We need a new build-it-yourself kit for our web shop: a working hydraulic excavator and a forklift in one box, for children from 8 up. Parents want something that shows how hydraulics work, using tap water and no batteries. It has to go together at the kitchen table without glue or tools. Plan on 20,000 kits a year. I'd like a factory cost of about €7, so that we can sell at €30.

The excavator should carry 20 g in its bucket, pick it up from the table and tip it over the side of a 150 mm high box. It should swing at least 100 degrees each way. The forklift should carry 50 g of cargo and lift it at least 60 mm. Both should stay up when the child lets go, and no control should need more than 20 N. Each vehicle has to fit a shelf with 400 mm of headroom, arm up included, and be no wider than 150 mm facing ahead. The two built models together should weigh under 700 g.

Everything ships by parcel, in a carton of at most 400 x 300 x 70 mm. Cracked parts and leaks are what people send back, so nothing brittle, and a few drips while filling mustn't ruin it. It must pass EN 71, with no sharp ends a child can reach. The maker is a general toy factory with printing, cutting, moulding, woodwork, sewing and light metalwork, and the usual suppliers of fittings, elastic, tubing, motors and packaging.

The designer's answer:

**What the table-top asks**

The loads are small: 0.2 N in the bucket and 0.5 N on the forks. The hard parts are price, flat shipping, and seals that hold water but still slide under a child's hand. The forks need over 60 mm of stroke. The bucket must reach the table and also tip above 150 mm.

| Choice | Taken | Why the others lose |
|---|---|---|
| Structure | 2.5 mm printed board with tabs | Moulded panels: even 20 family moulds at an assumed €8,000 come to €8 a kit in the first year. Laser-cut plywood: some 30 m of cut a kit, about 20 minutes at 25 mm/s, or nearly 7,000 machine hours a year |
| Cylinders | Stock 10 ml syringes | A 5 ml syringe has only about 50 mm of stroke. A cylinder of our own needs moulds and seal development |
| Bucket drive | Cord and rubber band | A third circuit adds two syringes and a hose. A filled 10 ml syringe on the stick weighs about 18 g, nearly the whole payload |
| Fork syringe | Plunger hanging down | Plunger up, syringe and hose fitting stand at least 184 mm tall when extended, so the carriage would hang from well above the 135 mm mast, and the hose has to bend under the syringe |

The €7 decides the first three rows. The mass limit sets the board: of an estimated 600 g, about 480 g is board, so 3 mm board would add about 95 g and use up the margin.

**Water at one to one**

Each circuit has two equal syringes, so the hand feels the load plus the friction of both pistons. The bore is 15.9 mm, or 199 mm². I size for 10 N net, which is 10 / 199 = 0.05 N/mm², or 0.5 bar. The pistons' friction must also hold the load when the hand lets go.

**Raising the boom**

Cab and arm tower stand side by side, 65 and 33 mm wide. The driver stays in view, and the excavator measures 111 mm across.

The boom is 139 mm long between pins, turns 174 mm above the table and swings 58.5° on 53.6 mm of ram stroke. A 200 mm boom would take the raised arm past 400 mm.

The ram has least leverage at the top, 34 mm. There the boom (25 g, 43 mm out), stick (20 g, 127 mm) and loaded bucket (38 g, 149 mm) ask for 91 N·mm, so 91 / 34 = 2.7 N against 10 N. Swung out to tip, the loaded bucket hangs about 205 mm out, and the ram needs 3.3 N.

The barrel runs down past the level of its pivot, so the pivot pin has to pass beside it, 29.3 mm off the axis. While lifting, that puts at most 3.3 x 29.3 / 153 = 0.6 N sideways on the plunger, 81 mm outside the barrel, with the piston only 22 mm inside. Barrel mouth and piston then take about 5.2 N between them; at a friction of 0.5 that adds 2.6 N, so the ram needs 5.9 N. A 10 N push against the top stop makes the side force 1.9 N. That bends the plunger's 14.4 x 1.2 mm rib with under 4 N/mm², which HDPE bears easily. A plate across the tower stops the boom with the piston still 19 mm inside the barrel.

**Tipping the bucket with a finger**

A lever behind the tower pulls a nylon cord through the axes of boom and elbow, so moving the boom hardly moves the bucket. Seventy degrees of lever opens the bucket 110°. The band curls it back with an estimated 16 N·mm at most. That is 16 x 110 / 70 = 25 N·mm at the lever, or 0.8 N on a pad 32 mm from its pivot, before friction and the bucket's weight. A second band holds the stick against its heel and gives way if the arm hits something.

To scoop from the table, the lip has to come down before the bucket's sides. It is folded 42° up from the floor and tabbed to the sides close to the fold, and beyond the tabs the sides end at the middle of its thickness. With the boom right down and the bucket open it slopes 9.5° down to its edge, which hangs 0.6 mm lower than the sides. Folded 47° and tabbed halfway along, it would have the sides 2.4 mm below its edge and stay about 3 mm up.

**Forks that rise on a pull**

Drawing water out lifts the carriage 68 mm, and the ends of the mast's slots are the stops. The moving 100 g weighs 1.0 N. The 85 g of cargo, crate and pallet sits 70 mm ahead of the syringe, so two board shoes slide inside the mast and take the moment over 37 mm. With the carriage's own share they press with about 1.7 N at each end. At a friction of 0.5 that adds 1.7 N, so the lift needs 2.7 N, or 0.14 bar of suction plus piston friction.

The pallet's feet land 1 mm before the forks stop, which frees the tines to draw out. The forklift's wheels make it 134 mm wide at most.

**Turning without wringing the hose**

The upper deck rides on three 44 mm board discs. A steel pin ties it to the chassis, and a 3 mm foam washer squeezed to 2.25 mm takes up the scatter in board thickness. A key runs in an arc of the pedestal's top, whose ends stop the swing at 120° each way, so the hose can't be wound up.

**What each piece is made of**

| Family | Material | Process and what it asks |
|---|---|---|
| 125 board pieces, 82 shapes | Card | Printed, varnished, die cut; flat outlines, slots 0.1 mm under their tabs |
| Track bands, cab front, bucket floor, engine-cover strips and back (among those) | Card | Also scored and folded; 2.5 mm inside radius |
| Rivet sleeves, pin caps, hubs | ABS | Injection moulded; draft except where they grip |
| Rivet pins | PA6 | Injection moulded; two legs that spring |
| Tyres | TPE | Injection moulded, stretched over the hub's flange |
| Axles and three pins | Steel C10C | Wire cut and pointed on a header, ends knurled, plated |
| Spacers | ABS | Sawn from tube |
| Slew washer | Foam | Die cut |

At an assumed €150 a die, 82 dies cost about €0.60 a kit in the first year. Syringes, hose fittings, hose, cord and two rubber bands are bought. Every steel pin's end sits in a closed cap and every axle end in a blind hub.

**Hoses, filling and order of building**

The hose is 3.2 x 4.8 mm clear PVC. Its fittings push 5.5 mm onto the syringes' tapered nozzles. The excavator's hose runs through two eyes under the deck, and the forklift's leaves by a 7 mm hole in the tail. The fitting's rim is 7.8 mm, so the hose is threaded bare and its hand end fitted last.

The child builds the undercarriage and turntable first, then bucket, stick and cylinder. The boom closes round the stick and takes the cylinder, and the tower closes round both. The tower drops into the deck and slides back, and the housing's front locks it. On the forklift, the mast closes round its syringe and forks before the body goes on.

Each circuit is filled with the boom up or the forks down and the hand plunger shut. A hard push then ends in the hand syringe, not on the board. A leaking syringe or hose can be replaced with a stock one.

**Against the brief**

- Payloads of 20 g and 50 g: met on paper, at most 5.9 N needed of 10 N.
- Tipping over 150 mm: met, the lip dips to 173 mm on its way round and ends at 193 mm.
- Picking up from the table: met at nominal sizes only. After 53.6 mm of ram stroke the lip's edge is 0.3 mm up. The ram has 54 - 53.6 = 0.4 mm left, worth 0.7 mm at the lip, so the edge comes to rest on the table with 0.4 mm to spare. The tower stands on six layers of board and half the chassis deck, 16 mm, and board 2.6% too thick uses that up. The slots for the syringe's flange and the foot have to move 1 mm down the cylinder's sides, for more ram stroke, and the reach is to be tested. The edge is 2.5 mm thick, so a thinner layer piles up against it before it goes in.
- Swing of 100°: met, 120° each way. The stop is a board edge, so its strength under a rough hand is to be tested.
- Lift of 60 mm: met, the pallet rises 67 mm.
- Staying up, and 20 N at the hand: to be tested. Friction must hold 3.3 N yet leave the effort under 20 N.
- Headroom of 400 mm: met, 354 mm with boom, stick and bucket all up, and about 241 mm to the top of the forklift's hose.
- Width of 150 mm: met, 111 and at most 134 mm.
- Under 700 g: 600 g estimated, to be weighed.
- Carton: the longest piece is 169 mm flat and the thickest under 30 mm; packing to be tested.
- No glue or tools: met in layout. Whether an 8-year-old can press the steel pins home and tie the cord is to be tested.
- Nothing brittle: served by board and tough plastics; drop test to be done.
- Drips: to be tested. The faces are varnished but the cut edges are bare and can swell; if they do, they need sealing.
- EN 71: to be tested. The child handles pins and axles bare while building, so their chamfered ends must pass for sharp edges and points too.
- €7: not costed. Die-cut board, stock syringes and the cord drive serve it; parts, packing and carton have to be priced before release.

The bucket band has little in hand: shut, it gives an estimated 10 N·mm where the loaded bucket asks for 8 with the boom up. With the boom right down it asks for about 0.37 x 38 = 14, so the bucket sags partly open until the band, which is stronger halfway, holds it. The load stays in: the lowered boom tips the bucket 58.5° back, and halfway open it is still 58.5 - 55 = 3.5° back. The band's pull is to be measured, and a thicker band chosen if it is weaker. Suction on the fork circuit will draw air in at a loose fitting. And 125 board pieces make a long build.

design.py (build123d, millimetres) builds the pieces and their assembly, and ends with product, the parts list, where each made piece names the folder of its shop programs. Its other words: bodies: what moves as one, the first standing still; joins: how the copies of a body hold; joints: a tree, each at 0 in the pose drawn; stops: copies that meet at the end of a range; loops: pins that close a linkage; couples: gears, screws, belts and cables; springs: their two ends; cables: drawn only; order: each copy with the way it comes from, and how far; show: about six seconds of the product at work; beside: lies by the product; carries: the load of its use; yearly: how many are made in a year; spec: the ratings, loads, sizes and flows of such a product; drives: what moves each axis; tools: tool points with their payload. Part 1 of 3:

FILE: design.py
"""Hydraulic excavator and forklift kit: two vehicles of die-cut board, each worked by a pair of water-filled syringes."""

from math import cos, degrees, hypot, atan2, radians, sin, sqrt, tan

from build123d import *


# Side plates are drawn in side view (u, v) and stand at w to the side of the middle plane.
# A cross plate has a seat (u, v, angle), its mid-line in that view; it is drawn along the seat (x) and across (y).
# Tabs are (place along the seat, length). A corner is (x, y) or (x, y, radius).


def turned(point, angle, origin=(0, 0)):
    """A point turned about zero, then moved to origin."""
    c, s = cos(radians(angle)), sin(radians(angle))
    return origin[0] + point[0] * c - point[1] * s, origin[1] + point[0] * s + point[1] * c


def at(seat, along, beside=0):
    """The point so far along a seat and so far to its left."""
    return turned((along, beside), seat[2], seat[:2])


# ---- Board
T = 2.5  # printed paperboard
GRIP = 0.1  # a slot is so much smaller than its tab
PROUD = 2.5  # a tab stands so far out of its slot
LOW = 1.2  # the same for a low tab
TAB_R = 1.2  # lead-in on a tab's corners
FOLD_R = T  # a half-cut fold opens on its outside; it is drawn closed, with this inside radius
PLAY = 0.25  # pins in their holes

# ---- Snap rivets, and knurled steel pins with a cap on each end
RIVET_HEAD_D, RIVET_HEAD = 9.5, 1.4
SLEEVE_D, PIVOT_HOLE, PIN_D, DRAFT, LEAD_IN = 5, 5.4, 3, 0.6, 0.3
RIVET_SPAN, SLEEVE_LENGTH, SLEEVE_BORE = 6, 5.85, 3.1  # the span lies between the two heads
BARB_D, BARB_LENGTH, BARB_WIDTH, RIVET_SLIT = 3.8, 1.8, 2.2, 1.2
CAP_LENGTH, PIN_GRIP, PIN_KNURL = 5.2, 0.05, 4.8
ROD_PIN, FOOT_PIN = 26, 32  # lengths

# ---- Syringe, 10 ml (its barrel takes 14), with a 6% Luer slip nozzle (ISO 80369-7)
BARREL_D, BORE_D, BARREL_LENGTH, BARREL_CONE = 17.3, 15.9, 80, 3
FLANGE_LENGTH, FLANGE_WIDTH, FLANGE_END, FLANGE_T = 28, 19, 14, 2
NOZZLE_D, NOZZLE_LENGTH, NOZZLE_BORE, LUER_TAPER = 4, 7.5, 2, 0.06  # the standard's short nozzle, inside the cuff
LUER_MOUTH, LUER_DEPTH, LUER_GRIP = 4.3, 8.4, 0.03  # the cuff's socket (ISO 80369-7), and how tight a hand pushes it on
DISC_D, DISC_T, DISC_OUT = 17, 2, 15  # thumb disc, and how far it stands out when shut
RIB_T, RIB_WIDTH, NECK_WIDTH, NECK_LENGTH = 1.2, 14.4, 10, 30
PISTON_START, PISTON_LENGTH = 73.5, 5.5
CUFF_D, CUFF_LENGTH = 6.3, 16
CUFF_GAP = NOZZLE_LENGTH - (LUER_MOUTH + LUER_GRIP - NOZZLE_D) / LUER_TAPER  # the cones set how far the cuff goes on
CUFF_RIM, CUFF_BARB = (7.8, 1), (4, 6.5)  # diameter and length; the barb is for 3.2 mm (1/8 in) tube
TUBE_D, TUBE_BORE, WATER_D = 4.8, 3.2, 1.8
CUFF_END = BARREL_LENGTH + BARREL_CONE + CUFF_GAP + CUFF_LENGTH
THRUST = 10  # N, net of the piston's friction

# ---- Excavator: undercarriage (u runs rearward)
TRACK_LENGTH, TRACK_HEIGHT, TRACK_WIDTH, TRACK_CORNER, TRACK_W = 162, 42, 25, 13, 41.5
TRACK_TABS = [(-50, 12), (-16, 12), (16, 12), (50, 12)]
TRACK_END_TABS = [(TRACK_HEIGHT / 2, 8)]
CHASSIS_DECK, CHASSIS_LENGTH = (0, 31, 0), 135
CHASSIS_TABS = [(-44, 12), (0, 12), (44, 12)]
CHASSIS_END_U, CHASSIS_END_TABS, CHASSIS_END_W = 65, [(16, 15)], 52
CHASSIS_END_LOWER = [(6, 21), (8.5, 30)]
IDLER_KEEPER = [(-8, 5.5, 1), (8, 5.5, 7), (8, 27, 7), (-8, 27, 1)]
SLEW_U, SLEW_DISC_D, SLEW_DISCS = 7, 44, 3
SLEW_KEY_OFFSET, SLEW_KEY_TABS, SLEW_SWING = 12, [(0, 8)], 120  # the key's end runs in an arc that stops the slew each way
SLEW_PIN = 31  # it ties the upper deck to the chassis, through the pedestal, and both caps are pressed home on its ends
WASHER_D, WASHER_T = 12, 3  # foam between the lower cap and the chassis
PEDESTAL_LENGTH, PEDESTAL_W, PEDESTAL_TOP_WIDTH = 60, 15.75, 40
PEDESTAL_TOP = (0, 47.25, 0)
PEDESTAL_TABS = [(SLEW_U - 16, 12), (SLEW_U + 16, 12)]
PEDESTAL_ENDS = [(SLEW_U + way * 26.5, 0, 90) for way in (-1, 1)]
PEDESTAL_END_TABS = [(39, 7)]

# ---- Excavator: deck, rear housing and cab
DECK = (0, PEDESTAL_TOP[1] + (SLEW_DISCS + 1) * T, 0)
DECK_TOP = DECK[1] + T / 2
DECK_TABS = [(2.5, 12), (74, 12)]
TUBE_HATCH = (-18, 38, 12)  # middle, length and width of the tube's way through the deck
TUBE_EYE_V, TUBE_EYE_D, TUBE_LUG = 51.25, 6, 14  # the tube slides in two lugs under the deck
HOUSING_W, HOUSING_NOSE, HOUSING_TOP = 50.25, -22, 93.5
HOUSING_SIDE = [(HOUSING_NOSE, 66, 1), (HOUSING_NOSE, 58.5), (-18.5, 49.5, 1), (81, 49.5), (106.5, 55.5), (106.5, 66.5), (111.5, 70.5),
                (111.5, HOUSING_TOP, 1), (84, HOUSING_TOP), (81, 97, 1), (62.5, 97, 1), (60, HOUSING_TOP), (44, HOUSING_TOP), (40, 90), (30, 90, 2), (18, 66)]
HOUSING_BACK, HOUSING_BACK_TABS = (105, 0, 90), [(77, 13)]
BONNET, BONNET_TABS = (0, 91, 0), [(72, 12)]
BULKHEAD, BULKHEAD_TABS = (39.75, 0, 90), [(75.5, 13)]  # the cab's back and the housing's front stand in one line
BULKHEAD_TOP, BULKHEAD_STEP = 122, (104, -34)  # it steps down for the lever's horn and the cord
CAB_X, CAB_W = 21.6, 31.15
CAB_NOSE, CAB_KNEE, CAB_RAKE, CAB_REAR = -43.75, 86.5, 26, 44
CAB_SCREEN, CAB_SCREEN_LENGTH, CAB_SCREEN_TABS = (CAB_NOSE, CAB_KNEE, 90 - CAB_RAKE), 51, [(25.5, 10)]
CAB_SCREEN_WINDOW = (26, 38, 46)  # middle, height, width
CAB_BUMPER, CAB_BUMPER_CORNER, CAB_NOSE_TAB = 49.5, (4.5, 10), 12
CAB_FRONT_LINE = [(CAB_NOSE, CAB_BUMPER), (CAB_NOSE, CAB_KNEE), at(CAB_SCREEN, CAB_SCREEN_LENGTH)]
CAB_ROOF, CAB_ROOF_TABS = (0, 134.25, 0), [(9.5, 12)]
CAB_SIDE = [(-45, 60), (38, 60), (38, 64), (CAB_REAR, 68.5), (CAB_REAR, 95), (41, 101), (41, 134, 1), (21, 134), (18, 139.5, 1), (0, 139.5, 1), (-2.5, 134),
            at(CAB_SCREEN, 52.2, T / 2), at(CAB_SCREEN, 38.5, T / 2), at(CAB_SCREEN, 35.5, 3.8), at(CAB_SCREEN, 17, 3.8), at(CAB_SCREEN, 14, T / 2), (-45, 86.8)]
CAB_WINDOW = [(-28, 91.8, 1.5), (24.5, 91.8, 3), (24.5, 125.5, 3), (-11.5, 125.5, 1.5)]
OPERATOR = [(-30, 61), (38.5, 61), (38.5, 84), (33.5, 84), (33.5, 97, 1.5), (29, 97, 1.5), (28, 88, 1), (14, 88, 1), (15, 104), (19, 110, 3), (20, 121, 6), (6, 122, 5), (3, 112, 2), (5, 104),
            (0, 98, 3), (-6, 91, 2), (-12, 93), (-22, 99, 8), (-33, 95, 3)]
OPERATOR_TABS = [(72, 14)]

# ---- Excavator: tower and bucket lever
ARM_X, TOWER_W, ARM_W, LINK_W = -27.5, 15.4, 12.6, 9.9
BOOM_PIVOT, FOOT_PIVOT = (-5, 174), (-5.5, 97)
# Each cheek drops into the deck and slides back, so that two toes lie under it; the bulkhead then drops into its heel and keeps it there
TOWER_SOLE, TOWER_FOOT_END, TOWER_LUG, TOWER_TOE, TOWER_LAP = 50, -20, (33, 39), 6, 65
TOWER_HEEL = [(46, DECK_TOP), (46, 72, 2), (26, 72, 4), (12.5, 88, 4)]
TOWER_CHEEK = [(-46, TOWER_SOLE, 2), (TOWER_FOOT_END, TOWER_SOLE), (TOWER_FOOT_END, DECK_TOP), *TOWER_HEEL, (12, 178), (10.5, 188, 3), (5.5, 192, 2), (-1, 191.5, 2),
               (-5, 187.5), (-18.5, 175.5, 6), (-34, 104, 6), (-19, 84, 4), (-20, 74, 4), (-46, 74, 3)]
TOWER_WEB, TOWER_WEB_SPAN, TOWER_WEB_TABS = (8.5, 0, 90), (96, 140), [(103.5, 10)]
LEVER_PIVOT, LEVER_GAP, LEVER_SWING = (66, 112), 0.5, 70
LEVER_HANDLE, LEVER_HORN = (55, 39, 11), (126, 27, 16)  # from where they fork: angle, length to the end's centre, width
LEVER_FORK, LEVER_HUB_D = 12, 20
LEVER_CRANK, LEVER_EYES = [(-23, 10, 5), (-23, -4, 5)], [(-17, 2.5), (-10, 5.5)]  # the cord is drawn taut through both eyes and tied
LEVER_BAR, LEVER_BAR_TABS, LEVER_BAR_SIZE = (-7.5, 31.5, 140), [(0, 12)], (14, 13)
LEVER_NECK, LEVER_CROTCH = 25, (7, 23.5, 3)  # the handle widens below its neck
LEVER_TAIL, LEVER_TAIL_WIDTH = 34, 10  # it swings between the ends of a window in the bonnet
LEVER_STOP = (LEVER_PIVOT[1] - BONNET[1] + T / 2) * tan(radians(LEVER_SWING / 2)) + LEVER_TAIL_WIDTH / 2 / cos(radians(LEVER_SWING / 2))
STAND_SHOULDER, STAND_TABS, STAND_NECK, STAND_LEDGE = 95, [(LEVER_PIVOT[0], 18)], (72, 50), 4  # the bonnet lies on its ledges and holds it down

# ---- Excavator: a nylon cord tips the bucket; one rubber band curls it, and one holds the stick on its heel
CORD_D, CORD_W, CORD_NOTCH, TONGUE_WIDTH = 0.6, 4, 2, 14  # it lies in notches on the axes of boom and elbow, so these don't move it
EYE_D, EYE_SLIT, EYE_SLIT_LENGTH = 3.5, 1.5, 9  # for cord and bands; the slit runs out through the edge
BUCKET_BAND, STICK_BAND = (44, 1.6, 1), (20, 3, 1)  # flat length, width and thickness
BAND_V, BAND_NOTCH = -5, 1  # both bands lie under the spacers, each in the notch of a post

# ---- Excavator: boom and stick (u runs from a link's root to its tip; angles are above level)
BOOM_LENGTH, BOOM_ANGLE, BOOM_HALF, BOOM_SWING = 139, 52, 9.5, 58.5
BOOM_ROOT_R, ROD_LUG, ROD_LUG_D = 9, (92, -13.5), 19
BOOM_SHOULDER = [(123, -BOOM_HALF), (127, -16, 1), (131.5, -16), (131.5, -BOOM_HALF)]
BOOM_SPACERS, STICK_SPACERS = (44, 113), (31.5, 69.5)
SPACER_LENGTH, SPACER_TABS, SPACER_PROUD = 26, [(-8.25, 8), (8.25, 8)], 3.5
GUIDE_LENGTH, GUIDE_WIDTH, GUIDE_TABS = 17, 34, [(0, 8)]
STOP_LENGTH, STOP_TABS = 17, [(0, 12)]
STICK_LENGTH, STICK_ANGLE, STICK_HALF, STICK_SWING = 94.5, -28.5, 9, 45
STICK_HORN = [(13.5, STICK_HALF), (7.5, 16.5, 1), (-4.5, 16.5, 1), (-15.5, 8.5, 1)]
HORN_REACH, SOCKET_GAP = 12, 0.5
STICK_HOOK = [(80, -STICK_HALF), (82.5, -16.5, 1)]
LINK_D, ELBOW_LINK = 15, (47, 12)  # round end; length and width
CROSS_PIN, CROSS_PIN_LENGTH, CROSS_PIN_TABS, CROSS_PIN_HOLE = (0, 0, 90), 8, [(0, 4)], 5
SPINE_HOOKS, SPINE_EYE, SPINE_SLIT, SPINE_TOP = (20, 73), (0.5, 5.5), 55, 4.5
SPINE_HOOK = [(7.5, SPINE_TOP), (6, 8.5, 1), (3.5, 11.5, 1), (-3, 11.5, 2), (-6.5, 9, 0.5), (-4.5, 6), (-4.5, SPINE_TOP)]
SPINE_NOSE, SPINE_NOSE_ROOM, SPINE_POST = (21.5, -2), 7, [(0, 8)]  # the nose and the stick's band pass a notch in the elbow spacer
POST_TABS, POST_HEAD = [(6, 6)], (12, 3.5)

# ---- Excavator: bucket (u runs forward from its pin)
BUCKET_W, BUCKET_SWING = 23.25, 110
BUCKET_BACK, BUCKET_BACK_LENGTH, BUCKET_BACK_TABS = (-2.5, -23, -100), 24.4, [(19, 7)]
BUCKET_FLOOR, BUCKET_FLOOR_START, BUCKET_FLOOR_TABS = (0, -48.6, 0), -5, [(-18, 12)]
BUCKET_LIP, BUCKET_LIP_LENGTH, BUCKET_LIP_TABS = (-34.5, BUCKET_FLOOR[1], 138), 31, [(7, 7)]  # tabbed close to the fold, so that its edge meets the table before the sides do
BUCKET_FLOOR_LINE = [at(BUCKET_FLOOR, BUCKET_FLOOR_START), at(BUCKET_LIP, 0), at(BUCKET_LIP, BUCKET_LIP_LENGTH)]
BUCKET_SIDE = [(3, -8.5, 1), (-5, -6), (-9.5, -8.5), (*at(BUCKET_LIP, 30), 1), at(BUCKET_LIP, 14.5), at(BUCKET_LIP, 12.5, 3.7), (-38.5, -50), (-4, -50, 1)]
EAR_HEEL = [(-15, -10), (-8, -6.6)]
EAR_HORN_REACH = 12  # the horn is cut back on its inside, so that the lip opens down to the table
EAR_FRONT = [(15.5, 0.5), (14.5, -13, 3), (1, -36.5, 1), at(BUCKET_BACK, 13.5)]
EAR_INSIDE = [at(BUCKET_BACK, 22), (-9, BUCKET_FLOOR[1] + T / 2), (-27, BUCKET_FLOOR[1] + T / 2), (-27, -40, 3)]
EAR_TIE, EAR_TIE_LENGTH, EAR_TIE_TABS = (-9, -16, 90), 9, [(0, 7)]  # through ears, links and hook
CORD_BAR, CORD_BAR_LENGTH, CORD_BAR_TABS = (8, -0.5, 90), 9, [(0, 7)]  # holds the cord 10 mm off the bucket's axis
BUCKET_LINK = [(12.5, -7.5, 3), (12.5, 6.5, 4), (0, 6.5), (-LINK_D / 2, 0), (-13, -11, 3), (-13, -22, 2), (3, -22, 2)]
BUCKET_HOOK = [at(BUCKET_BACK, 12, T / 2), (0.5, -34, 1), (8.5, -18.5, 1), (6, -17), (3.5, -21, 1), (2, -19), (5.5, -14, 1), (2.5, -11, 1)]
BUCKET_HOOK_INSIDE = [(-2.5, -7.5, 2), (-2.5, 1.5, 2), (-14.5, 1.5, 4), (-14.5, -24, 3), at(BUCKET_BACK, 12, -2 * T)]
BUCKET_HOOK_LAP, CORD_EYE, BAND_EYE, BAND_SLIT = 3, (-1.5, -14), (-9, -3.5), 225

# ---- Excavator: cylinder (u runs up its axis from the level of its pivot)
CYLINDER_ANGLE, RAM_OUT, DISC_TO_PIN = 75.5, 54, 12
CYLINDER_W, COVER_V, COVER_WIDTH = 9.9, 10, 27.8
CYLINDER_HEAD = [(64, -COVER_V + T / 2), (66.5, -13.5, 1), (75, -13.5, 2), (78, -6.5, 3)]
CYLINDER_END, CYLINDER_EAR_D, CYLINDER_EAR_ROOT = -19.5, 14, 26  # ear
FRONT_COVER_SPAN, FRONT_COVER_TABS = (-8, 62.5), [(8.5, 11), (47, 11)]
BACK_COVER_SPAN, BACK_COVER_TABS = (30, 62.5), FRONT_COVER_TABS[1:]
CYLINDER_FOOT_LENGTH, CYLINDER_FOOT_TABS = 13, [(0, 9)]  # it clears the deck with the boom right down
CUFF_ROOM = 1  # between the cuff's rim and the foot, for a tight socket that seats further out
ROD_PLATE_W, ROD_PLATE_SLIT, ROD_SPACER_LENGTH = 2.5, 2, 4.5
ROD_PLATE = [(9.5, 9.5, 9), (-10, 9.5), (-10, 11.5), (-21.5, 11.5, 1.5)]

# ---- Forklift: running gear and body (u runs forward from the front axle)
FORKLIFT_AT = (50, 310)  # on the same table as the excavator
WHEELBASE, TYRE_D, WHEEL_W = 112, 55, 52.5
RIM_D, BEAD, RIM_BARB = 27, (8.5, 11), 0.5  # the tyre's seat, where its beads begin and end, and the inner flange
TYRE_BORE = 26.3  # the beads are stretched over the inner flange and onto the rim
TYRE_OUTSIDE = [(TYRE_BORE / 2, BEAD[1]), (15.1, BEAD[1]), (15.1, 12.6), (19, 14.2, 8), (25.4, 12.8, 3.5), (25.8, 0)]  # radius, distance from the middle
TYRE_INSIDE = [(23.3, 0), (23, 10.8, 2), (19.2, 11.6, 3.5), (16.5, 10.5), (16, BEAD[0]), (TYRE_BORE / 2, BEAD[0])]
TREAD = [(22.5, 12), (22.5, 13.7), (27.2, 13.2, 2.5), (TYRE_D / 2, 2), (TYRE_D / 2, -2), (24.5, -2), (24.5, 10.5)]
LUG, LUGS = [(0, -0.8), (2.9, 1.6), (2.6, 15), (-2.6, 15), (-2.9, 1.6)], 20
HUB = [(0, 9.3), (3.6, 9.3, 0.6), (3.8, 7.5, 0.4), (9.6, 7.5, 0.5), (10.2, 6.5, 0.5), (11.6, 6.5, 0.5), (11.9, 11.4, 0.4), (13.2, 11.4, 0.5), (13.4, 12.7, 0.4), (15, 12.7, 0.6),
       (15, BEAD[1]), (RIM_D / 2, BEAD[1], 0.4), (RIM_D / 2, -BEAD[1]), (RIM_D / 2 + RIM_BARB, -BEAD[1]), (RIM_D / 2 + RIM_BARB, -11.7), (13.2, -12.7), (12.1, -12.7),
       (11.8, 4.8, 1), (3.3, 5.6, 1), (3.1, -6), (0, -6)]
HUB_BOLTS, HUB_BOLT_D, HUB_BOLT_CIRCLE, HUB_BOLT_SPAN = 8, 3, 14.5, (7.5, 9)
HUB_BORE_SPAN, HUB_SEAT = (-6, 6.5), 2.8
AXLE_D, AXLE_LENGTH, AXLE_PLAY, AXLE_KNURL = PIN_D, 118, 0.3, 12
SPACER_D, SPACER_WALL, WHEEL_SPACER_LENGTH = 6, 1.3, 15
FRAME_W, FRAME_STEP, FRAME_END_TABS = 29.75, 45, [(37.5, 9)]
FRAME_LOWER = [(-138, FRAME_STEP, 1), (-138, 27, 3), (-122, 20, 3), (-104, 20, 3), (-99, 24.5), (-13, 24.5), (-8, 20, 3), (9, 20, 4), (9, FRAME_STEP, 1)]
FRAME_TABS = [(-92, 14), (-15, 14)]
FRAME_FLOOR, FRAME_FLOOR_SPAN, FRAME_FLOOR_TABS = (0, 29.5, 0), (-104, -8), [(-96, 10), (-16, 10)]
TAIL, TAIL_BOTTOM, TAIL_TOP, TAIL_TABS, TUBE_HOLE = (-132.5, 0, 90), 29, 73, [(60.5, 15)], (48, 7)
TRUCK_DECK, TRUCK_DECK_TABS, DECK_NOTCH = (0, 66.75, 0), [(-84, 14), (-17.5, 14)], (9.5, 8)
TRUCK_DECK_TOP = TRUCK_DECK[1] + T / 2
BODY_W, BODY_TOP = 35.25, 74.5
BODY_SIDE = [(-142, BODY_TOP, 6), (-142, 44, 3), (-128, 34.5), (-80, 34.5, 2), (-60, 43, 2), (-30, 43, 2), (-18, 34.5), (18.5, 34.5), (22.5, 38, 1), (22.5, BODY_TOP, 14)]
COVER_SLOPE, STRIP_LENGTH, STRIP_TAB = (-35, 80.5, 168), 71.5, 8
COVER_STRIP_LINE = [(COVER_SLOPE[0], TRUCK_DECK_TOP), at(COVER_SLOPE, 0), at(COVER_SLOPE, STRIP_LENGTH)]
COVER_REAR = [(-112.5, 95, 1), (-123, 88, 1), (-123, TRUCK_DECK_TOP)]
COVER_TABS = [(-110, 12), (-55, 12)]
COVER_BACK_LINE, COVER_BACK_TAB = [(-121.5, TRUCK_DECK_TOP), (-121.5, 86), (-112, 91.3), (-99, 91.3)], 16

# ---- Forklift: cab
GUARD_W, GUARD_REAR, GUARD_TABS = 19.25, -99, [(-84, 12), (-20, 12)]
WINDSCREEN, WINDSCREEN_LENGTH, WINDSCREEN_TABS, WINDSCREEN_WINDOW = (-9.2, 68.5, 109.5), 79.2, [(39.5, 13)], (49, 44, 25)
GUARD_SIDE = [(GUARD_REAR, TRUCK_DECK_TOP), (-6, TRUCK_DECK_TOP), at(WINDSCREEN, 28, -2.8), at(WINDSCREEN, 31, -5.2), at(WINDSCREEN, 51, -5.2), at(WINDSCREEN, 54, -2.8),
              (-35, 150, 1), (-54.5, 150), (-57.5, 152.5, 1), (-80, 152.5, 1), (-83, 150), (-93, 150), (GUARD_REAR, 148, 1)]
GUARD_WINDOW = [(-89.5, 136, 3), (-89.5, 99.5, 2), (-38, 91, 3), (-32, 95, 2), (-45.5, 136, 3)]
GUARD_ROOF, GUARD_ROOF_FRONT, GUARD_ROOF_TABS = (0, 145, 0), -34, [(-68, 13)]
GUARD_BACK, GUARD_BACK_TABS, GUARD_BACK_WINDOW = (-95.5, 0, 90), [(80, 12)], (118, 36, 27)
DRIVER = [(-93.5, TRUCK_DECK_TOP), (-40, TRUCK_DECK_TOP), (-40, 92, 4), (-50, 107, 3), (-56, 106.5, 6), (-65, 101.5, 3), (-72, 105, 4), (-74, 115, 3), (-72, 124, 5),
          (-78, 137.5, 5), (-92, 137.5, 6), (-94, 126, 4), (-90.5, 117), (-93.5, 115, 1)]
DRIVER_TABS = [(-67, 24)]

# ---- Forklift: mast and carriage
MAST_W, MAST_TOP, MAST_STEP, MAST_NOSE = 22.25, 135, 117, 41
MAST_BACK, MAST_BACK_HALF, MAST_BACK_BOTTOM, MAST_BACK_TABS = (3.75, 0, 90), 37.5, 11, [(63, 14)]
MAST_REAR_TABS = [(52, 12), (122, 12)]
MAST_FRONT, MAST_HEAD_HALF, MAST_STRIP_HALF, MAST_FRONT_TABS = (27.75, 0, 90), 27.5, 13, [(126.5, 11)]
MAST_FOOT, MAST_FOOT_HALF, MAST_FOOT_NOSE, MAST_FOOT_TABS, MAST_FOOT_TAB, MAST_FOOT_PROUD = (0, 17.75, 0), 26.5, 43, [(22.5, 29)], 12, 5.5
SLIDE, SLIDE_PLAY, SLIDE_SPAN = (33, 0, 90), 0.5, (28.5, 111.5)
SLIDE_BAR_HEIGHT, KEEPER_SIZE, KEEPER_GAP = 15, (14.5, 24), 0.3
KEEPER_TABS = [(SLIDE_SPAN[1] - SLIDE_BAR_HEIGHT / 2, 13)]
LIFT_TRAVEL = SLIDE_SPAN[1] - SLIDE_SPAN[0] - SLIDE_BAR_HEIGHT  # the slot's ends are the stops; the piston stays 5 mm inside its barrel
LIFT_SYRINGE = (17.3, 111.3)  # axis, and the flange's underside
COLLAR, COLLAR_TABS = (0, 129, 0), [(0, 14)]
LIFT_SPARE = 0.5  # the piston's travel that is left at the top stop
DISC_SEAT = (0, LIFT_SYRINGE[1] - DISC_OUT - LIFT_SPARE - T / 2, 0)
DISC_CLAMP = (0, DISC_SEAT[1] + DISC_T + T, 0)
DISC_PLATE_SPAN, DISC_PLATE_TABS = (6, 26), [(17, 12)]
FORK_W, FORK_TINE, FORK_TIP, FORK_NOSE, FORK_HEEL, FORK_TOP = 14.75, (83.5, 93.25), 105, (7, 3), 7, 114.5  # the nose slopes so far back and down
CARRIAGE_FACE, CARRIAGE_SPAN, CARRIAGE_TABS = (38.25, 0, 90), (74, 108), [(101, 7)]
CARRIAGE_SILL = MAST_FOOT[1] + T / 2 + LIFT_TRAVEL + SLIDE_PLAY  # what lies lower than this goes down through the gap in the mast's foot
SHOE_W, SHOE_TOP = FORK_W - T, 127  # two shoes slide between the mast's back and front

# ---- Forklift: load
PALLET_W, PALLET_TOP, PALLET_TOP_HALF, PALLET_SPAN, PALLET_RAIL = 26.75, (0, FORK_TINE[1] + T / 2, 0), 32, (47, 109), (71, 104)
PALLET_TOP_TABS = [(58, 12)]
PALLET_FLOOR, PALLET_FLOOR_TABS = (0, 78.5, 0), [(65.5, 12), (94.5, 12)]
PALLET_FEET = LIFT_TRAVEL - 1
PALLET_LOWER = [(47, PALLET_FEET, 1), (57, PALLET_FEET), (60.5, 73), (95, 73), (98.5, PALLET_FEET), (109, PALLET_FEET, 1)]
CRATE_U, CRATE_SIZE, CRATE_TABS = 87.5, 40, [(0, 8)]
CRATE_FLOOR = -16.5  # below the middle

# ---- Hand syringes on the table: the flange's place; the excavator's is shut and the forklift's is full
BOOM_PUMP_AT, LIFT_PUMP_AT = (126.5, 4), (-83, 95)

# ---- Places that follow from the sizes
WASHER_ROOM = SLEW_PIN - DECK_TOP + CHASSIS_DECK[1] - T / 2
ELBOW = turned((BOOM_LENGTH, 0), 180 - BOOM_ANGLE, BOOM_PIVOT)
WRIST = turned((STICK_LENGTH, 0), 180 - STICK_ANGLE, ELBOW)
BOOM_STOP = (*turned((2, -BOOM_HALF - T / 2), 180 - BOOM_ANGLE, BOOM_PIVOT), 180 - BOOM_ANGLE)


def rod_pin(angle):
    """Where the rod's pin lies with the boom at that angle."""
    return turned((ROD_LUG[0], -ROD_LUG[1]), 180 - angle, BOOM_PIVOT)


ROD_PIVOT = rod_pin(BOOM_ANGLE)
ROD_U, CYLINDER_OFFSET = turned((ROD_PIVOT[0] - FOOT_PIVOT[0], ROD_PIVOT[1] - FOOT_PIVOT[1]), CYLINDER_ANGLE - 180)
FLANGE_U = ROD_U - DISC_TO_PIN - DISC_OUT - RAM_OUT
LOWERED = [a - b for a, b in zip(rod_pin(BOOM_ANGLE - BOOM_SWING), FOOT_PIVOT)]
LOWERED_U = sqrt(hypot(*LOWERED) ** 2 - CYLINDER_OFFSET**2)
RAM_STROKE = ROD_U - LOWERED_U
CYLINDER_SWING = CYLINDER_ANGLE - degrees(atan2(LOWERED[1], -LOWERED[0]) + atan2(CYLINDER_OFFSET, LOWERED_U))
CYLINDER_FOOT = (FLANGE_U - CUFF_END + CUFF_LENGTH - CUFF_RIM[1] - CUFF_ROOM - T / 2, 0, 90)  # it shuts in the cuff's rim, so a tug can't pull the cuff off


def band_line(start, end):
    """A band's seat, from the point where it bears on one hook toward the other, and its length inside."""
    du, dv = end[0] - start[0], end[1] - start[1]
    return (*start, degrees(atan2(dv, du))), hypot(du, dv)


# The bucket's band in the stick's view, and the stick's in the boom's; each runs from a post to the middle of an eye.
BUCKET_BAND_LINE = band_line((STICK_SPACERS[0] - SPINE_POST[0][1] / 2 + BAND_NOTCH, BAND_V), turned(BAND_EYE, -STICK_ANGLE, (STICK_LENGTH, 0)))
STICK_BAND_LINE = band_line((BOOM_SPACERS[1] + POST_TABS[0][0] - POST_TABS[0][1] / 2 + BAND_NOTCH, BAND_V),
                            turned((SPINE_HOOKS[0] + SPINE_EYE[0], SPINE_EYE[1]), STICK_ANGLE - BOOM_ANGLE, (BOOM_LENGTH, 0)))


# ---- Sketch features


def rounded(corners):
    """The face inside the corners."""
    with BuildSketch() as face:
        Polygon(*[c[:2] for c in corners], align=None)
        for x, y, *radius in corners:
            if radius:
                fillet(face.vertices().sort_by_distance((x, y, 0))[0], radius[0])
    return face.sketch


def both_sides(corners):
    """The corners, and their mirror image in the x axis."""
    return [*corners, *[(x, -y, *radius) for x, y, *radius in reversed(corners) if y]]


def panel(start, end, half):
    """A rectangle from start to end, half to each side."""
    return rounded(both_sides([(start, half), (end, half)]))


def folded(line):
    """The edge of a board that is folded along its mid-line."""
    runs = [(*a, degrees(atan2(b[1] - a[1], b[0] - a[0]))) for a, b in zip(line, line[1:])]
    faces = []
    for side in (T / 2, -T / 2):
        face = [at(runs[0], 0, side)]
        for before, run in zip(runs, runs[1:]):
            mitre = side * tan(radians(run[2] - before[2]) / 2)
            face.append((*at(run, mitre, side), FOLD_R if mitre > 0 else FOLD_R + T))
        faces.append([*face, at((*line[-1], runs[-1][2]), 0, side)])
    return rounded(faces[0] + faces[1][::-1])


def on(seat, along=0):
    return Pos(*at(seat, along)) * Rot(0, 0, seat[2])


def slots(seat, places, width=T):
    """Slots along a seat, for tabs to be pressed into."""
    for along, length in places:
        with Locations(on(seat, along)):
            Rectangle(length - GRIP, width - GRIP, mode=Mode.SUBTRACT)


def tabs(seat, places, way, proud=PROUD, root=0):
    """Tabs through the plate on that seat, toward its left (1) or right (-1); root lengthens them inward."""
    inner, outer, radius = -way * (T / 2 + root), way * (T / 2 + proud), TAB_R if proud >= TAB_R else LEAD_IN
    for along, length in places:
        with Locations(on(seat, along)):
            add(rounded([(-length / 2, inner), (length / 2, inner), (length / 2, outer, radius), (-length / 2, outer, radius)]))


def side_tabs(w, places, proud=PROUD, root=0):
    """A cross plate's tabs through both side plates."""
    for way in (1, -1):
        tabs((0, way * w, 0), places, way, proud, root)


def side_slots(w, places, middle=0):
    """A cross plate's slots for the tabs of both side plates."""
    for way in (1, -1):
        slots((0, middle + way * w, 0), places)


def holes(diameter, *places):
    with Locations(*places):
        Circle(diameter / 2, mode=Mode.SUBTRACT)


def eye(place, angle):
    """An eye, with a slit at that angle for a band or cord to go in by."""
    holes(EYE_D, place)
    with Locations(on((*place, angle), EYE_SLIT_LENGTH / 2)):
        Rectangle(EYE_SLIT_LENGTH, EYE_SLIT, mode=Mode.SUBTRACT)


def band_notch(seat, tab, width):
    """The seat of a band, in the edge of a post that looks away from its pull."""
    with Locations((seat + tab[0] - tab[1] / 2, BAND_V)):
        RectangleRounded(2 * BAND_NOTCH, width + 2 * PLAY, LEAD_IN, mode=Mode.SUBTRACT)


def tube_lug():
    """A cross plate's tab through the deck, with an eye for the tube."""
    tabs((DECK[1], 0, 90), [(ARM_X, TUBE_LUG)], 1, DECK[1] - T / 2 - TUBE_EYE_V + TUBE_EYE_D)
    holes(TUBE_EYE_D, (TUBE_EYE_V, ARM_X))


def window(middle, height, width, radius=3):
    with Locations((middle, 0)):
        RectangleRounded(height, width, radius, mode=Mode.SUBTRACT)


def across(seat, w=0):
    """Where a cross plate lies."""
    return Pos(0, 0, w) * on(seat) * Rot(90, 0, 0)


def octagon(inset):
    """A track's corners, from the rear of its sole round to the front."""
    end, low, high = TRACK_LENGTH / 2 - inset, inset, TRACK_HEIGHT - inset
    corner = TRACK_CORNER - inset * (2 - sqrt(2))
    rear = [(end - corner, low), (end, low + corner), (end, high - corner), (end - corner, high)]
    return rear + [(-u, v) for u, v in reversed(rear)]


TRACK_SLANT = (*octagon(T / 2)[0], 45)
TRACK_SLANT_END = at(TRACK_SLANT, hypot(*[a - b for a, b in zip(*octagon(T / 2)[:2])]) - T / 2 * tan(radians(TRACK_SLANT[2] / 2)))
TRACK_BAND_LINE = [(-TRACK_SLANT_END[0], TRACK_SLANT_END[1]), (-TRACK_SLANT[0], TRACK_SLANT[1]), TRACK_SLANT[:2], TRACK_SLANT_END]
TRACK_SOLE, TRACK_TOP = (0, T / 2, 0), (0, TRACK_HEIGHT - T / 2, 0)
TRACK_ENDS = [(way * (TRACK_LENGTH - T) / 2, 0, 90) for way in (-1, 1)]
CHASSIS_ENDS = [(way * CHASSIS_END_U, 0, 90) for way in (-1, 1)]


# ---- Excavator: undercarriage


def make_track_wall():
    with BuildPart() as wall:
        with BuildSketch():
            add(rounded([(*corner, FOLD_R + T) for corner in octagon(T)]))
            tabs(TRACK_TOP, TRACK_TABS, 1, LOW)
            tabs(TRACK_SOLE, TRACK_TABS, -1, 0)
            for seat, way in zip(TRACK_ENDS, (1, -1)):
                tabs(seat, TRACK_END_TABS, way, LOW)
            slots(CHASSIS_DECK, CHASSIS_TABS)
            for seat in CHASSIS_ENDS:
                slots(seat, CHASSIS_END_TABS)
        extrude(amount=T / 2, both=True)
    return wall.part


def make_track_band():
    """The sole or the top run, with both slants."""
    with BuildPart() as band:
        extrude(folded(TRACK_BAND_LINE), amount=TRACK_WIDTH / 2, both=True)
        for along, length in TRACK_TABS:
            with Locations(on(TRACK_SOLE, along)):
                Box(length - GRIP, 2 * T, T - GRIP, mode=Mode.SUBTRACT)
    return band.part


def make_track_end():
    (_, low), (_, high) = octagon(T)[1:3]
    with BuildPart() as end:
        with BuildSketch():
            add(panel(low, high, TRACK_WIDTH / 2))
            slots((0, 0, 0), TRACK_END_TABS)
        extrude(amount=T / 2, both=True)
    return end.part


def make_chassis_deck():
    with BuildPart() as deck:
        with BuildSketch():
            Rectangle(CHASSIS_LENGTH, 2 * TRACK_W - T)
            side_tabs(TRACK_W, CHASSIS_TABS, LOW)
            side_slots(PEDESTAL_W, PEDESTAL_TABS)
            holes(SLEEVE_D + PLAY, (SLEW_U, 0))
        extrude(amount=T / 2, both=True)
    return deck.part


def make_chassis_end():
    inside = TRACK_W - T / 2
    with BuildPart() as end:
        with BuildSketch():
            add(rounded(both_sides([*CHASSIS_END_LOWER, (CHASSIS_END_LOWER[-1][0], inside), (CHASSIS_DECK[1] - T / 2, inside)])))
            side_tabs(TRACK_W, CHASSIS_END_TABS, CHASSIS_END_W - inside - T)
        extrude(amount=T / 2, both=True)
    return end.part


def make_idler_keeper():
    with BuildPart() as keeper:
        with BuildSketch():
            add(rounded(IDLER_KEEPER))
            slots((0, 0, 90), CHASSIS_END_TABS)
        extrude(amount=T / 2, both=True)
    return keeper.part


def make_pedestal_side():
    low, high = CHASSIS_DECK[1] + T / 2, PEDESTAL_TOP[1] - T / 2
    with BuildPart() as side:
        with BuildSketch():
            with Locations((SLEW_U, (low + high) / 2)):
                Rectangle(PEDESTAL_LENGTH, high - low)
            tabs(CHASSIS_DECK, PEDESTAL_TABS, -1)
            tabs(PEDESTAL_TOP, PEDESTAL_TABS, 1, 0)
            for seat in PEDESTAL_ENDS:
                slots(seat, PEDESTAL_END_TABS)
        extrude(amount=T / 2, both=True)
    return side.part


def make_pedestal_end():
    with BuildPart() as end:
        with BuildSketch():
            add(panel(CHASSIS_DECK[1] + T / 2, PEDESTAL_TOP[1] - T / 2, PEDESTAL_W - T / 2))
            side_tabs(PEDESTAL_W, PEDESTAL_END_TABS, 0)
        extrude(amount=T / 2, both=True)
    return end.part


def make_pedestal_top():
    key = SLEW_KEY_TABS[0][1]
    inner, outer = SLEW_KEY_OFFSET - T / 2 - PLAY, hypot(SLEW_KEY_OFFSET + T / 2, key / 2) + PLAY
    with BuildSketch() as arc:
        Circle(outer)
        Circle(inner, mode=Mode.SUBTRACT)
        # The arc's ends lie along the key's edges.
        crotch = (-key / 2 / sin(radians(SLEW_SWING)), 0)
        add(rounded([crotch, *[turned((2 * outer, 0), angle, crotch) for angle in (SLEW_SWING, 180, -SLEW_SWING)]]), mode=Mode.SUBTRACT)
    with BuildPart() as top:
        with BuildSketch():
            with Locations((SLEW_U, 0)):
                RectangleRounded(PEDESTAL_LENGTH, PEDESTAL_TOP_WIDTH, 2 * T)
                add(arc.sketch, mode=Mode.SUBTRACT)
            side_slots(PEDESTAL_W, PEDESTAL_TABS)
            holes(PIN_D + PLAY, (SLEW_U, 0))
        extrude(amount=T / 2, both=True)
    return top.part


def make_slew_disc():
    with BuildPart() as disc:
        with BuildSketch():
            Circle(SLEW_DISC_D / 2)
            holes(SLEEVE_D + PLAY, (0, 0))
            slots((SLEW_KEY_OFFSET, 0, 90), SLEW_KEY_TABS)
        extrude(amount=T / 2, both=True)
    return disc.part


def make_slew_key():
    with BuildPart() as key:
        with BuildSketch():
            add(rounded(both_sides([(v, SLEW_KEY_TABS[0][1] / 2, LEAD_IN) for v in (PEDESTAL_TOP[1] - T / 2, DECK_TOP)])))
        extrude(amount=T / 2, both=True)
    return key.part


def make_friction_washer():
    """Squeezed by a quarter, it takes up the scatter of the boards, and its 5 N keep the turntable from rocking or drifting."""
    with BuildPart() as washer:
        with BuildSketch():
            Circle(WASHER_D / 2)
            holes(PIVOT_HOLE, (0, 0))
        extrude(amount=WASHER_T / 2, both=True)
    return washer.part


# ---- Excavator: deck, housing and cab


def make_upper_deck():
    front, rear, inside, step = CAB_NOSE + T / 2, HOUSING_BACK[0] + T / 2, HOUSING_W - T / 2, HOUSING_NOSE - 1
    first, last = TOWER_LUG
    with BuildPart() as deck:
        with BuildSketch():
            add(rounded(both_sides([(front, inside + T, 1), (step, inside + T), (step, inside), (rear, inside)])))
            side_tabs(HOUSING_W, DECK_TABS, LOW)
            tabs((CAB_NOSE, 0, 90), [(CAB_X, CAB_NOSE_TAB)], 1, LOW)
            side_slots(TOWER_W, [(front, 2 * (TOWER_FOOT_END - front)), ((first + last - TOWER_TOE) / 2 - PLAY, last - first + TOWER_TOE + 2 * PLAY)], ARM_X)
            slots((0, ARM_X + T + LEVER_GAP, 0), STAND_TABS)
            slots(BULKHEAD, [(ARM_X, TUBE_LUG)])
            slots((rear, 0, 90), [(ARM_X, TUBE_LUG)], 2 * T)
            holes(SLEEVE_D - GRIP, (SLEW_U, 0))
            slots((SLEW_U + SLEW_KEY_OFFSET, 0, 90), SLEW_KEY_TABS)
            with Locations((TUBE_HATCH[0], ARM_X)):
                SlotOverall(*TUBE_HATCH[1:], mode=Mode.SUBTRACT)
        extrude(amount=T / 2, both=True)
    return deck.part


def make_housing_side():
    with BuildPart() as side:
        with BuildSketch():
            add(rounded(HOUSING_SIDE))
            slots(DECK, DECK_TABS)
            slots(BONNET, BONNET_TABS)
            slots(HOUSING_BACK, HOUSING_BACK_TABS)
            slots(BULKHEAD, BULKHEAD_TABS)
        extrude(amount=T / 2, both=True)
    return side.part


def make_housing_back():
    with BuildPart() as back:
        with BuildSketch():
            add(panel(DECK_TOP, BONNET[1] - T / 2, HOUSING_W - T / 2))
            side_tabs(HOUSING_W, HOUSING_BACK_TABS, LOW)
            tube_lug()
        extrude(amount=T / 2, both=True)
    return back.part


def make_housing_front():
    right, left, (step, edge) = -HOUSING_W + T / 2, CAB_X - CAB_W - T / 2, BULKHEAD_STEP
    inner = ARM_X + TOWER_W - (T - GRIP) / 2
    with BuildPart() as front:
        with BuildSketch():
            add(rounded([(DECK_TOP, right), (BULKHEAD_TOP, right, 4), (BULKHEAD_TOP, edge, 2), (step, edge, 2), (step, left), (TOWER_LAP, left), (TOWER_LAP, inner), (DECK_TOP, inner)]))
            tabs((0, -HOUSING_W, 0), BULKHEAD_TABS, -1, LOW)
            tube_lug()
            slots((0, ARM_X - TOWER_W, 0), [(DECK_TOP, 2 * (TOWER_LAP - DECK_TOP))])
        extrude(amount=T / 2, both=True)
    return front.part


def make_bonnet():
    with BuildPart() as bonnet:
        with BuildSketch():
            add(panel(BULKHEAD[0] + T / 2, HOUSING_BACK[0] + T / 2, HOUSING_W - T / 2))
            side_tabs(HOUSING_W, BONNET_TABS)
            slots((0, ARM_X + T + LEVER_GAP, 0), [STAND_NECK])
            # The ends of this window are the lever's stops.
            with Locations((LEVER_PIVOT[0], ARM_X + LEVER_GAP / 2)):
                Rectangle(2 * LEVER_STOP, T + LEVER_GAP + 2 * PLAY, mode=Mode.SUBTRACT)
            # Room for the rear edge of the cab's inner side.
            with Locations((BULKHEAD[0], CAB_X - CAB_W)):
                Rectangle(2 * (CAB_REAR + PLAY - BULKHEAD[0]), T + 2 * PLAY, mode=Mode.SUBTRACT)
        extrude(amount=T / 2, both=True)
    return bonnet.part


def make_cab_side():
    with BuildPart() as side:
        with BuildSketch():
            add(rounded(CAB_SIDE))
            add(rounded(CAB_WINDOW), mode=Mode.SUBTRACT)
            slots(CAB_SCREEN, CAB_SCREEN_TABS)
            slots(CAB_ROOF, CAB_ROOF_TABS)
            slots(BULKHEAD, BULKHEAD_TABS)
        extrude(amount=T / 2, both=True)
    return side.part


def make_cab_front():
    inside, (rise, run) = CAB_W - T / 2, CAB_BUMPER_CORNER
    with BuildPart() as front:
        extrude(folded(CAB_FRONT_LINE), amount=inside, both=True)
        with BuildSketch(Plane(across(CAB_SCREEN))):
            tabs((0, CAB_W, 0), CAB_SCREEN_TABS, 1)
            tabs((0, -CAB_W, 0), CAB_SCREEN_TABS, -1, 0)
        extrude(amount=T / 2, both=True)
        with BuildSketch(Plane(across(CAB_SCREEN))):
            with Locations((CAB_SCREEN_WINDOW[0], 0)):
                RectangleRounded(*CAB_SCREEN_WINDOW[1:], 3)
        extrude(amount=T, both=True, mode=Mode.SUBTRACT)
        # The bumper's corners, and the slot for the deck.
        with BuildSketch(Plane(across((CAB_NOSE, 0, 90)))):
            for way in (1, -1):
                add(rounded([(CAB_BUMPER, way * inside), (CAB_BUMPER + rise, way * inside), (CAB_BUMPER, way * (inside - run))]))
            with Locations((DECK[1], 0)):
                Rectangle(T - GRIP, CAB_NOSE_TAB - GRIP)
        extrude(amount=T, both=True, mode=Mode.SUBTRACT)
    return front.part


def make_cab_roof():
    with BuildPart() as roof:
        with BuildSketch():
            add(panel(CAB_FRONT_LINE[-1][0] - T / 2, BULKHEAD[0] + T / 2, CAB_W - T / 2))
            tabs((0, CAB_W, 0), CAB_ROOF_TABS, 1)
            tabs((0, -CAB_W, 0), CAB_ROOF_TABS, -1, 0)
        extrude(amount=T / 2, both=True)
    return roof.part


def make_cab_back():
    inside, top = CAB_W - T / 2, CAB_ROOF[1] - T / 2
    with BuildPart() as back:
        with BuildSketch():
            # Its outer edge steps in for the housing's side, through which the long tab passes.
            add(rounded([(DECK_TOP, -inside), (top, -inside), (top, inside), (HOUSING_TOP, inside), (HOUSING_TOP, inside - T), (DECK_TOP, inside - T)]))
            tabs((0, CAB_W, 0), BULKHEAD_TABS, 1, LOW, T)
            tabs((0, -CAB_W, 0), BULKHEAD_TABS, -1, 0)
            slots((0, 0, 0), OPERATOR_TABS)
        extrude(amount=T / 2, both=True)
    return back.part


def make_operator():
    with BuildPart() as operator:
        with BuildSketch():
            add(rounded(OPERATOR))
            tabs(BULKHEAD, OPERATOR_TABS, -1, 0)
        extrude(amount=T / 2, both=True)
    return operator.part


# ---- Excavator: tower and lever


def make_tower_cheek():
    (first, last), under = TOWER_LUG, DECK[1] - T / 2 + GRIP / 2
    with BuildPart() as cheek:
        with BuildSketch():
            add(rounded(TOWER_CHEEK))
            add(rounded([(first, TOWER_SOLE, TAB_R), (last, TOWER_SOLE), (last, DECK_TOP), (first, DECK_TOP)]))
            for root in (TOWER_FOOT_END, last):
                add(rounded([(root, TOWER_SOLE), (root + TOWER_TOE, TOWER_SOLE, TAB_R), (root + TOWER_TOE, under, TAB_R), (root, under)]))
            slots(BULKHEAD, [(TOWER_HEEL[1][1], 2 * (TOWER_HEEL[1][1] - TOWER_LAP))])
            slots(TOWER_WEB, TOWER_WEB_TABS)
            slots(BOOM_STOP, STOP_TABS)
            holes(SLEEVE_D - GRIP, BOOM_PIVOT, FOOT_PIVOT)
        extrude(amount=T / 2, both=True)
    return cheek.part


def make_tower_web():
    with BuildPart() as web:
        with BuildSketch():
            add(panel(*TOWER_WEB_SPAN, TOWER_W - T / 2))
            side_tabs(TOWER_W, TOWER_WEB_TABS, LOW)
        extrude(amount=T / 2, both=True)
    return web.part


def make_boom_stop():
    with BuildPart() as stop:
        with BuildSketch():
            Rectangle(STOP_LENGTH, 2 * TOWER_W - T)
            side_tabs(TOWER_W, STOP_TABS, SPACER_PROUD)
        extrude(amount=T / 2, both=True)
    return stop.part

def make_lever_stand():
    (u, v), (middle, length), head, ledge = LEVER_PIVOT, STAND_NECK, LEVER_HUB_D / 2, BONNET[1] - T / 2
    front, rear = middle - length / 2, middle + length / 2
    with BuildPart() as stand:
        with BuildSketch():
            with Locations((middle, (DECK_TOP + ledge) / 2)):
                Rectangle(length + 2 * STAND_LEDGE, ledge - DECK_TOP)
            add(rounded([(front, ledge), (rear, ledge), (rear, STAND_SHOULDER), (u + head, v + head, head - 1), (u - head, v + head, head - 1), (front, STAND_SHOULDER)]))
            tabs(DECK, STAND_TABS, -1, 0)
            holes(SLEEVE_D - GRIP, LEVER_PIVOT)
        extrude(amount=T / 2, both=True)
    return stand.part


def make_bucket_lever():
    (lean, _, grip), (horn, reach, broad) = LEVER_HANDLE, LEVER_HORN
    fork = turned((LEVER_FORK, 0), lean)
    half = LEVER_TAIL_WIDTH / 2
    tail = [(*turned((along, beside), -90 - LEVER_SWING / 2), radius) for along, beside, radius in
            ((LEVER_HUB_D * 3 / 4, -half, 3), (LEVER_TAIL, -half, 1), (LEVER_TAIL, half, 1), (LEVER_HUB_D / 2, half, 3))]
    neck = [turned(corner, lean, fork) for corner in ((-LEVER_FORK, -LEVER_HUB_D * 2 / 3), (LEVER_NECK, -grip / 2), (LEVER_NECK, grip / 2))]
    flanks = [turned(corner, horn, fork) for corner in ((reach, -broad / 2), (reach, broad / 2), (broad, broad / 2))]
    with BuildPart() as lever:
        with BuildSketch():
            add(rounded([*LEVER_CRANK, *tail, (*neck[0], 5), *neck[1:], LEVER_CROTCH, *flanks]))
            for angle, length, width in (LEVER_HANDLE, LEVER_HORN):
                with Locations(turned((length / 2, 0), angle, fork)):
                    SlotCenterToCenter(length, width, rotation=angle)
            slots(LEVER_BAR, LEVER_BAR_TABS)
            holes(PIVOT_HOLE, (0, 0))
            holes(EYE_D, *LEVER_EYES)
        extrude(amount=T / 2, both=True)
    return lever.part


def make_lever_bar():
    """The finger pad on the lever's horn. About 1 N works it, and presses downward, so the toy neither skids nor tips."""
    length, reach = LEVER_BAR_SIZE
    with BuildPart() as bar:
        with BuildSketch():
            add(rounded([(-length / 2, T / 2), (length / 2, T / 2), (length / 2, reach, TAB_R), (-length / 2, reach, TAB_R)]))
            tabs((0, 0, 0), LEVER_BAR_TABS, -1, 0)
        extrude(amount=T / 2, both=True)
    return bar.part


# ---- Excavator: boom and stick


def make_boom_side():
    with BuildPart() as side:
        with BuildSketch():
            add(rounded([(-BOOM_ROOT_R, BOOM_HALF, BOOM_ROOT_R), (-BOOM_ROOT_R, -BOOM_HALF, BOOM_ROOT_R), *BOOM_SHOULDER, (BOOM_LENGTH, -BOOM_HALF), (BOOM_LENGTH, BOOM_HALF)]))
            with Locations((BOOM_LENGTH, 0)):
                Circle(BOOM_HALF)
            with Locations(ROD_LUG):
                Circle(ROD_LUG_D / 2)
            for u in BOOM_SPACERS:
                slots((u, 0, 0), SPACER_TABS)
                tabs((u, -BOOM_HALF - T / 2, 0), GUIDE_TABS, -1)
            holes(PIVOT_HOLE, (0, 0))
            holes(SLEEVE_D - GRIP, ROD_LUG)
            holes(CROSS_PIN_HOLE, (BOOM_LENGTH, 0))
        extrude(amount=T / 2, both=True)
    return side.part


def make_arm_spacer():
    with BuildPart() as spacer:
        with BuildSketch():
            Rectangle(SPACER_LENGTH, 2 * ARM_W - T)
            side_tabs(ARM_W, SPACER_TABS, SPACER_PROUD)
            slots((0, 0, 0), POST_TABS)
        extrude(amount=T / 2, both=True)
    return spacer.part


def make_root_spacer():
    """The boom's first spacer. The notch in its tongue ends on the boom's axis, so the cord keeps its length as the boom swings."""
    axis, inside = -BOOM_SPACERS[0], ARM_W - T / 2
    with BuildPart() as spacer:
        with BuildSketch():
            add(rounded(both_sides([(axis - T, TONGUE_WIDTH / 2, 1), (axis + RIVET_HEAD_D, TONGUE_WIDTH / 2), (-SPACER_LENGTH / 2, inside), (SPACER_LENGTH / 2, inside)])))
            side_tabs(ARM_W, SPACER_TABS, SPACER_PROUD)
            with Locations((axis - T, CORD_W)):
                SlotOverall(2 * T, CORD_NOTCH, mode=Mode.SUBTRACT)
        extrude(amount=T / 2, both=True)
    return spacer.part


def make_band_post():
    """It hangs in the boom's second spacer, and the stick's band pulls it onto its head."""
    (along, _), (length, height) = POST_TABS[0], POST_HEAD
    with BuildPart() as post:
        with BuildSketch():
            with Locations((along, (T + height) / 2)):
                RectangleRounded(length, height, TAB_R)
            tabs((0, 0, 0), POST_TABS, -1, BOOM_HALF - T / 2 - PLAY)
            band_notch(0, POST_TABS[0], STICK_BAND[1])
        extrude(amount=T / 2, both=True)
    return post.part


def make_strip_guide():
    """Ties the two sides of boom or stick together, and keeps the bands on their posts."""
    with BuildPart() as guide:
        with BuildSketch():
            RectangleRounded(GUIDE_LENGTH, GUIDE_WIDTH, TAB_R)
            side_slots(ARM_W, GUIDE_TABS)
        extrude(amount=T / 2, both=True)
    return guide.part


def make_stick_side():
    bend, socket = BOOM_ANGLE - STICK_ANGLE, BOOM_HALF + SOCKET_GAP
    shoulder, depth = BOOM_SHOULDER[2][0] - BOOM_LENGTH, BOOM_SHOULDER[2][1] + SOCKET_GAP
    # The heel lies on the boom's shoulder; the horn meets the boom's back when the stick is lifted.
    heel = [turned(p, bend) for p in ((0, -socket), (shoulder, -socket), (shoulder, depth))]
    horn = [turned(p, bend - STICK_SWING) for p in ((-HORN_REACH, BOOM_HALF), (0, socket))]
    hook = [turned(p, -STICK_ANGLE, (STICK_LENGTH, 0)) for p in EAR_HEEL]
    with BuildPart() as side:
        with BuildSketch():
            add(rounded([*STICK_HORN, *horn, (0, 0), *heel, (heel[-1][0] + T, -STICK_HALF), *STICK_HOOK, *hook, (STICK_LENGTH, 0), (STICK_LENGTH, STICK_HALF)]))
            with Locations((STICK_LENGTH, 0)):
                Circle(STICK_HALF)
            Circle(socket + GRIP, mode=Mode.SUBTRACT)
            for u in STICK_SPACERS:
                slots((u, 0, 0), SPACER_TABS)
                tabs((u, -STICK_HALF - T / 2, 0), GUIDE_TABS, -1)
            holes(CROSS_PIN_HOLE, (STICK_LENGTH, 0))
        extrude(amount=T / 2, both=True)
    return side.part


def make_elbow_link():
    length, width = ELBOW_LINK
    with BuildPart() as link:
        with BuildSketch():
            Circle(LINK_D / 2)
            add(rounded(both_sides([(0, width / 2), (length, width / 2, 3)])))
            slots(CROSS_PIN, CROSS_PIN_TABS)
            slots((STICK_SPACERS[0], 0, 0), SPACER_TABS)
        extrude(amount=T / 2, both=True)
    return link.part


def make_elbow_spacer():
    with BuildPart() as spacer:
        with BuildSketch():
            Rectangle(SPACER_LENGTH, 2 * LINK_W - T)
            side_tabs(ARM_W, SPACER_TABS, SPACER_PROUD, ARM_W - LINK_W)
            slots((0, 0, 0), SPINE_POST)
            add(panel(-SPACER_LENGTH / 2, SPINE_NOSE[0] + PLAY - STICK_SPACERS[0], SPINE_NOSE_ROOM / 2), mode=Mode.SUBTRACT)
        extrude(amount=T / 2, both=True)
    return spacer.part


def make_cross_pin():
    with BuildPart() as pin:
        with BuildSketch():
            Rectangle(CROSS_PIN_LENGTH, 2 * LINK_W - T)
            side_tabs(ARM_W, CROSS_PIN_TABS, SOCKET_GAP, ARM_W - LINK_W)
            # At the elbow the cord lies in this notch, on the axis.
            with Locations((CROSS_PIN_LENGTH / 2, CORD_W)):
                SlotOverall(CROSS_PIN_LENGTH, CORD_NOTCH, mode=Mode.SUBTRACT)
        extrude(amount=T / 2, both=True)
    return pin.part


def make_stick_spine():
    """The stick's band lies in its first hook and the bucket's band round its post; the cord passes along both hooks."""
    first, second = ([(u + du, v, *radius) for du, v, *radius in SPINE_HOOK] for u in SPINE_HOOKS)
    nose, depth = SPINE_NOSE
    with BuildPart() as spine:
        with BuildSketch():
            add(rounded([(first[-1][0], depth, TAB_R), (nose, depth), (nose, T / 2), (second[0][0], T / 2), *second, *first[:-1]]))
            tabs((STICK_SPACERS[0], 0, 0), SPINE_POST, -1, STICK_HALF - T / 2 - PLAY)
            tabs((STICK_SPACERS[1], 0, 0), POST_TABS, -1, 0)
            band_notch(STICK_SPACERS[0], SPINE_POST[0], BUCKET_BAND[1])
            for u in SPINE_HOOKS:
                eye((u + SPINE_EYE[0], SPINE_EYE[1]), SPINE_SLIT)
        extrude(amount=T / 2, both=True)
    return spine.part


def rubber_band(line, size):
    """As stretched from a post to the near edge of an eye; its two strands lie on either side of the board."""
    _, width, thick = size
    length = line[1] - sqrt(EYE_D**2 - width**2) / 2
    with BuildPart() as band:
        with BuildSketch():
            with Locations((length / 2, 0)):
                RectangleRounded(length + 2 * thick, T + 2 * (GRIP + thick), thick + GRIP)
                RectangleRounded(length, T + 2 * GRIP, GRIP, mode=Mode.SUBTRACT)
        extrude(amount=width / 2, both=True)
    return band.part


def make_bucket_band():
    """It curls the bucket with 7 N mm when that is open, 16 halfway and 10 when shut; under the raised boom, bucket and 20 g ask for 8."""
    return rubber_band(BUCKET_BAND_LINE, BUCKET_BAND)


def make_stick_band():
    """It holds the stick on its heel with 57 N mm; the bucket's lip digs with 0.25 N, 150 mm from the elbow."""
    return rubber_band(STICK_BAND_LINE, STICK_BAND)


# ---- Excavator: bucket


def make_bucket_ear():
    # The horn meets the stick's back when the bucket is tipped right out.
    socket = STICK_HALF + SOCKET_GAP
    horn = [turned(p, STICK_ANGLE - BUCKET_SWING) for p in ((0, socket), (-EAR_HORN_REACH, STICK_HALF))]
    with BuildPart() as ear:
        with BuildSketch():
            add(rounded([(0, 0), *horn, *EAR_FRONT, *EAR_INSIDE, *EAR_HEEL]))
            Circle(socket + GRIP, mode=Mode.SUBTRACT)
            tabs(BUCKET_FLOOR, BUCKET_FLOOR_TABS, -1, LOW)
            slots(BUCKET_BACK, [(BUCKET_BACK_LENGTH / 2 + 1, BUCKET_BACK_LENGTH + 2)])
            slots(EAR_TIE, EAR_TIE_TABS)
        extrude(amount=T / 2, both=True)
    return ear.part
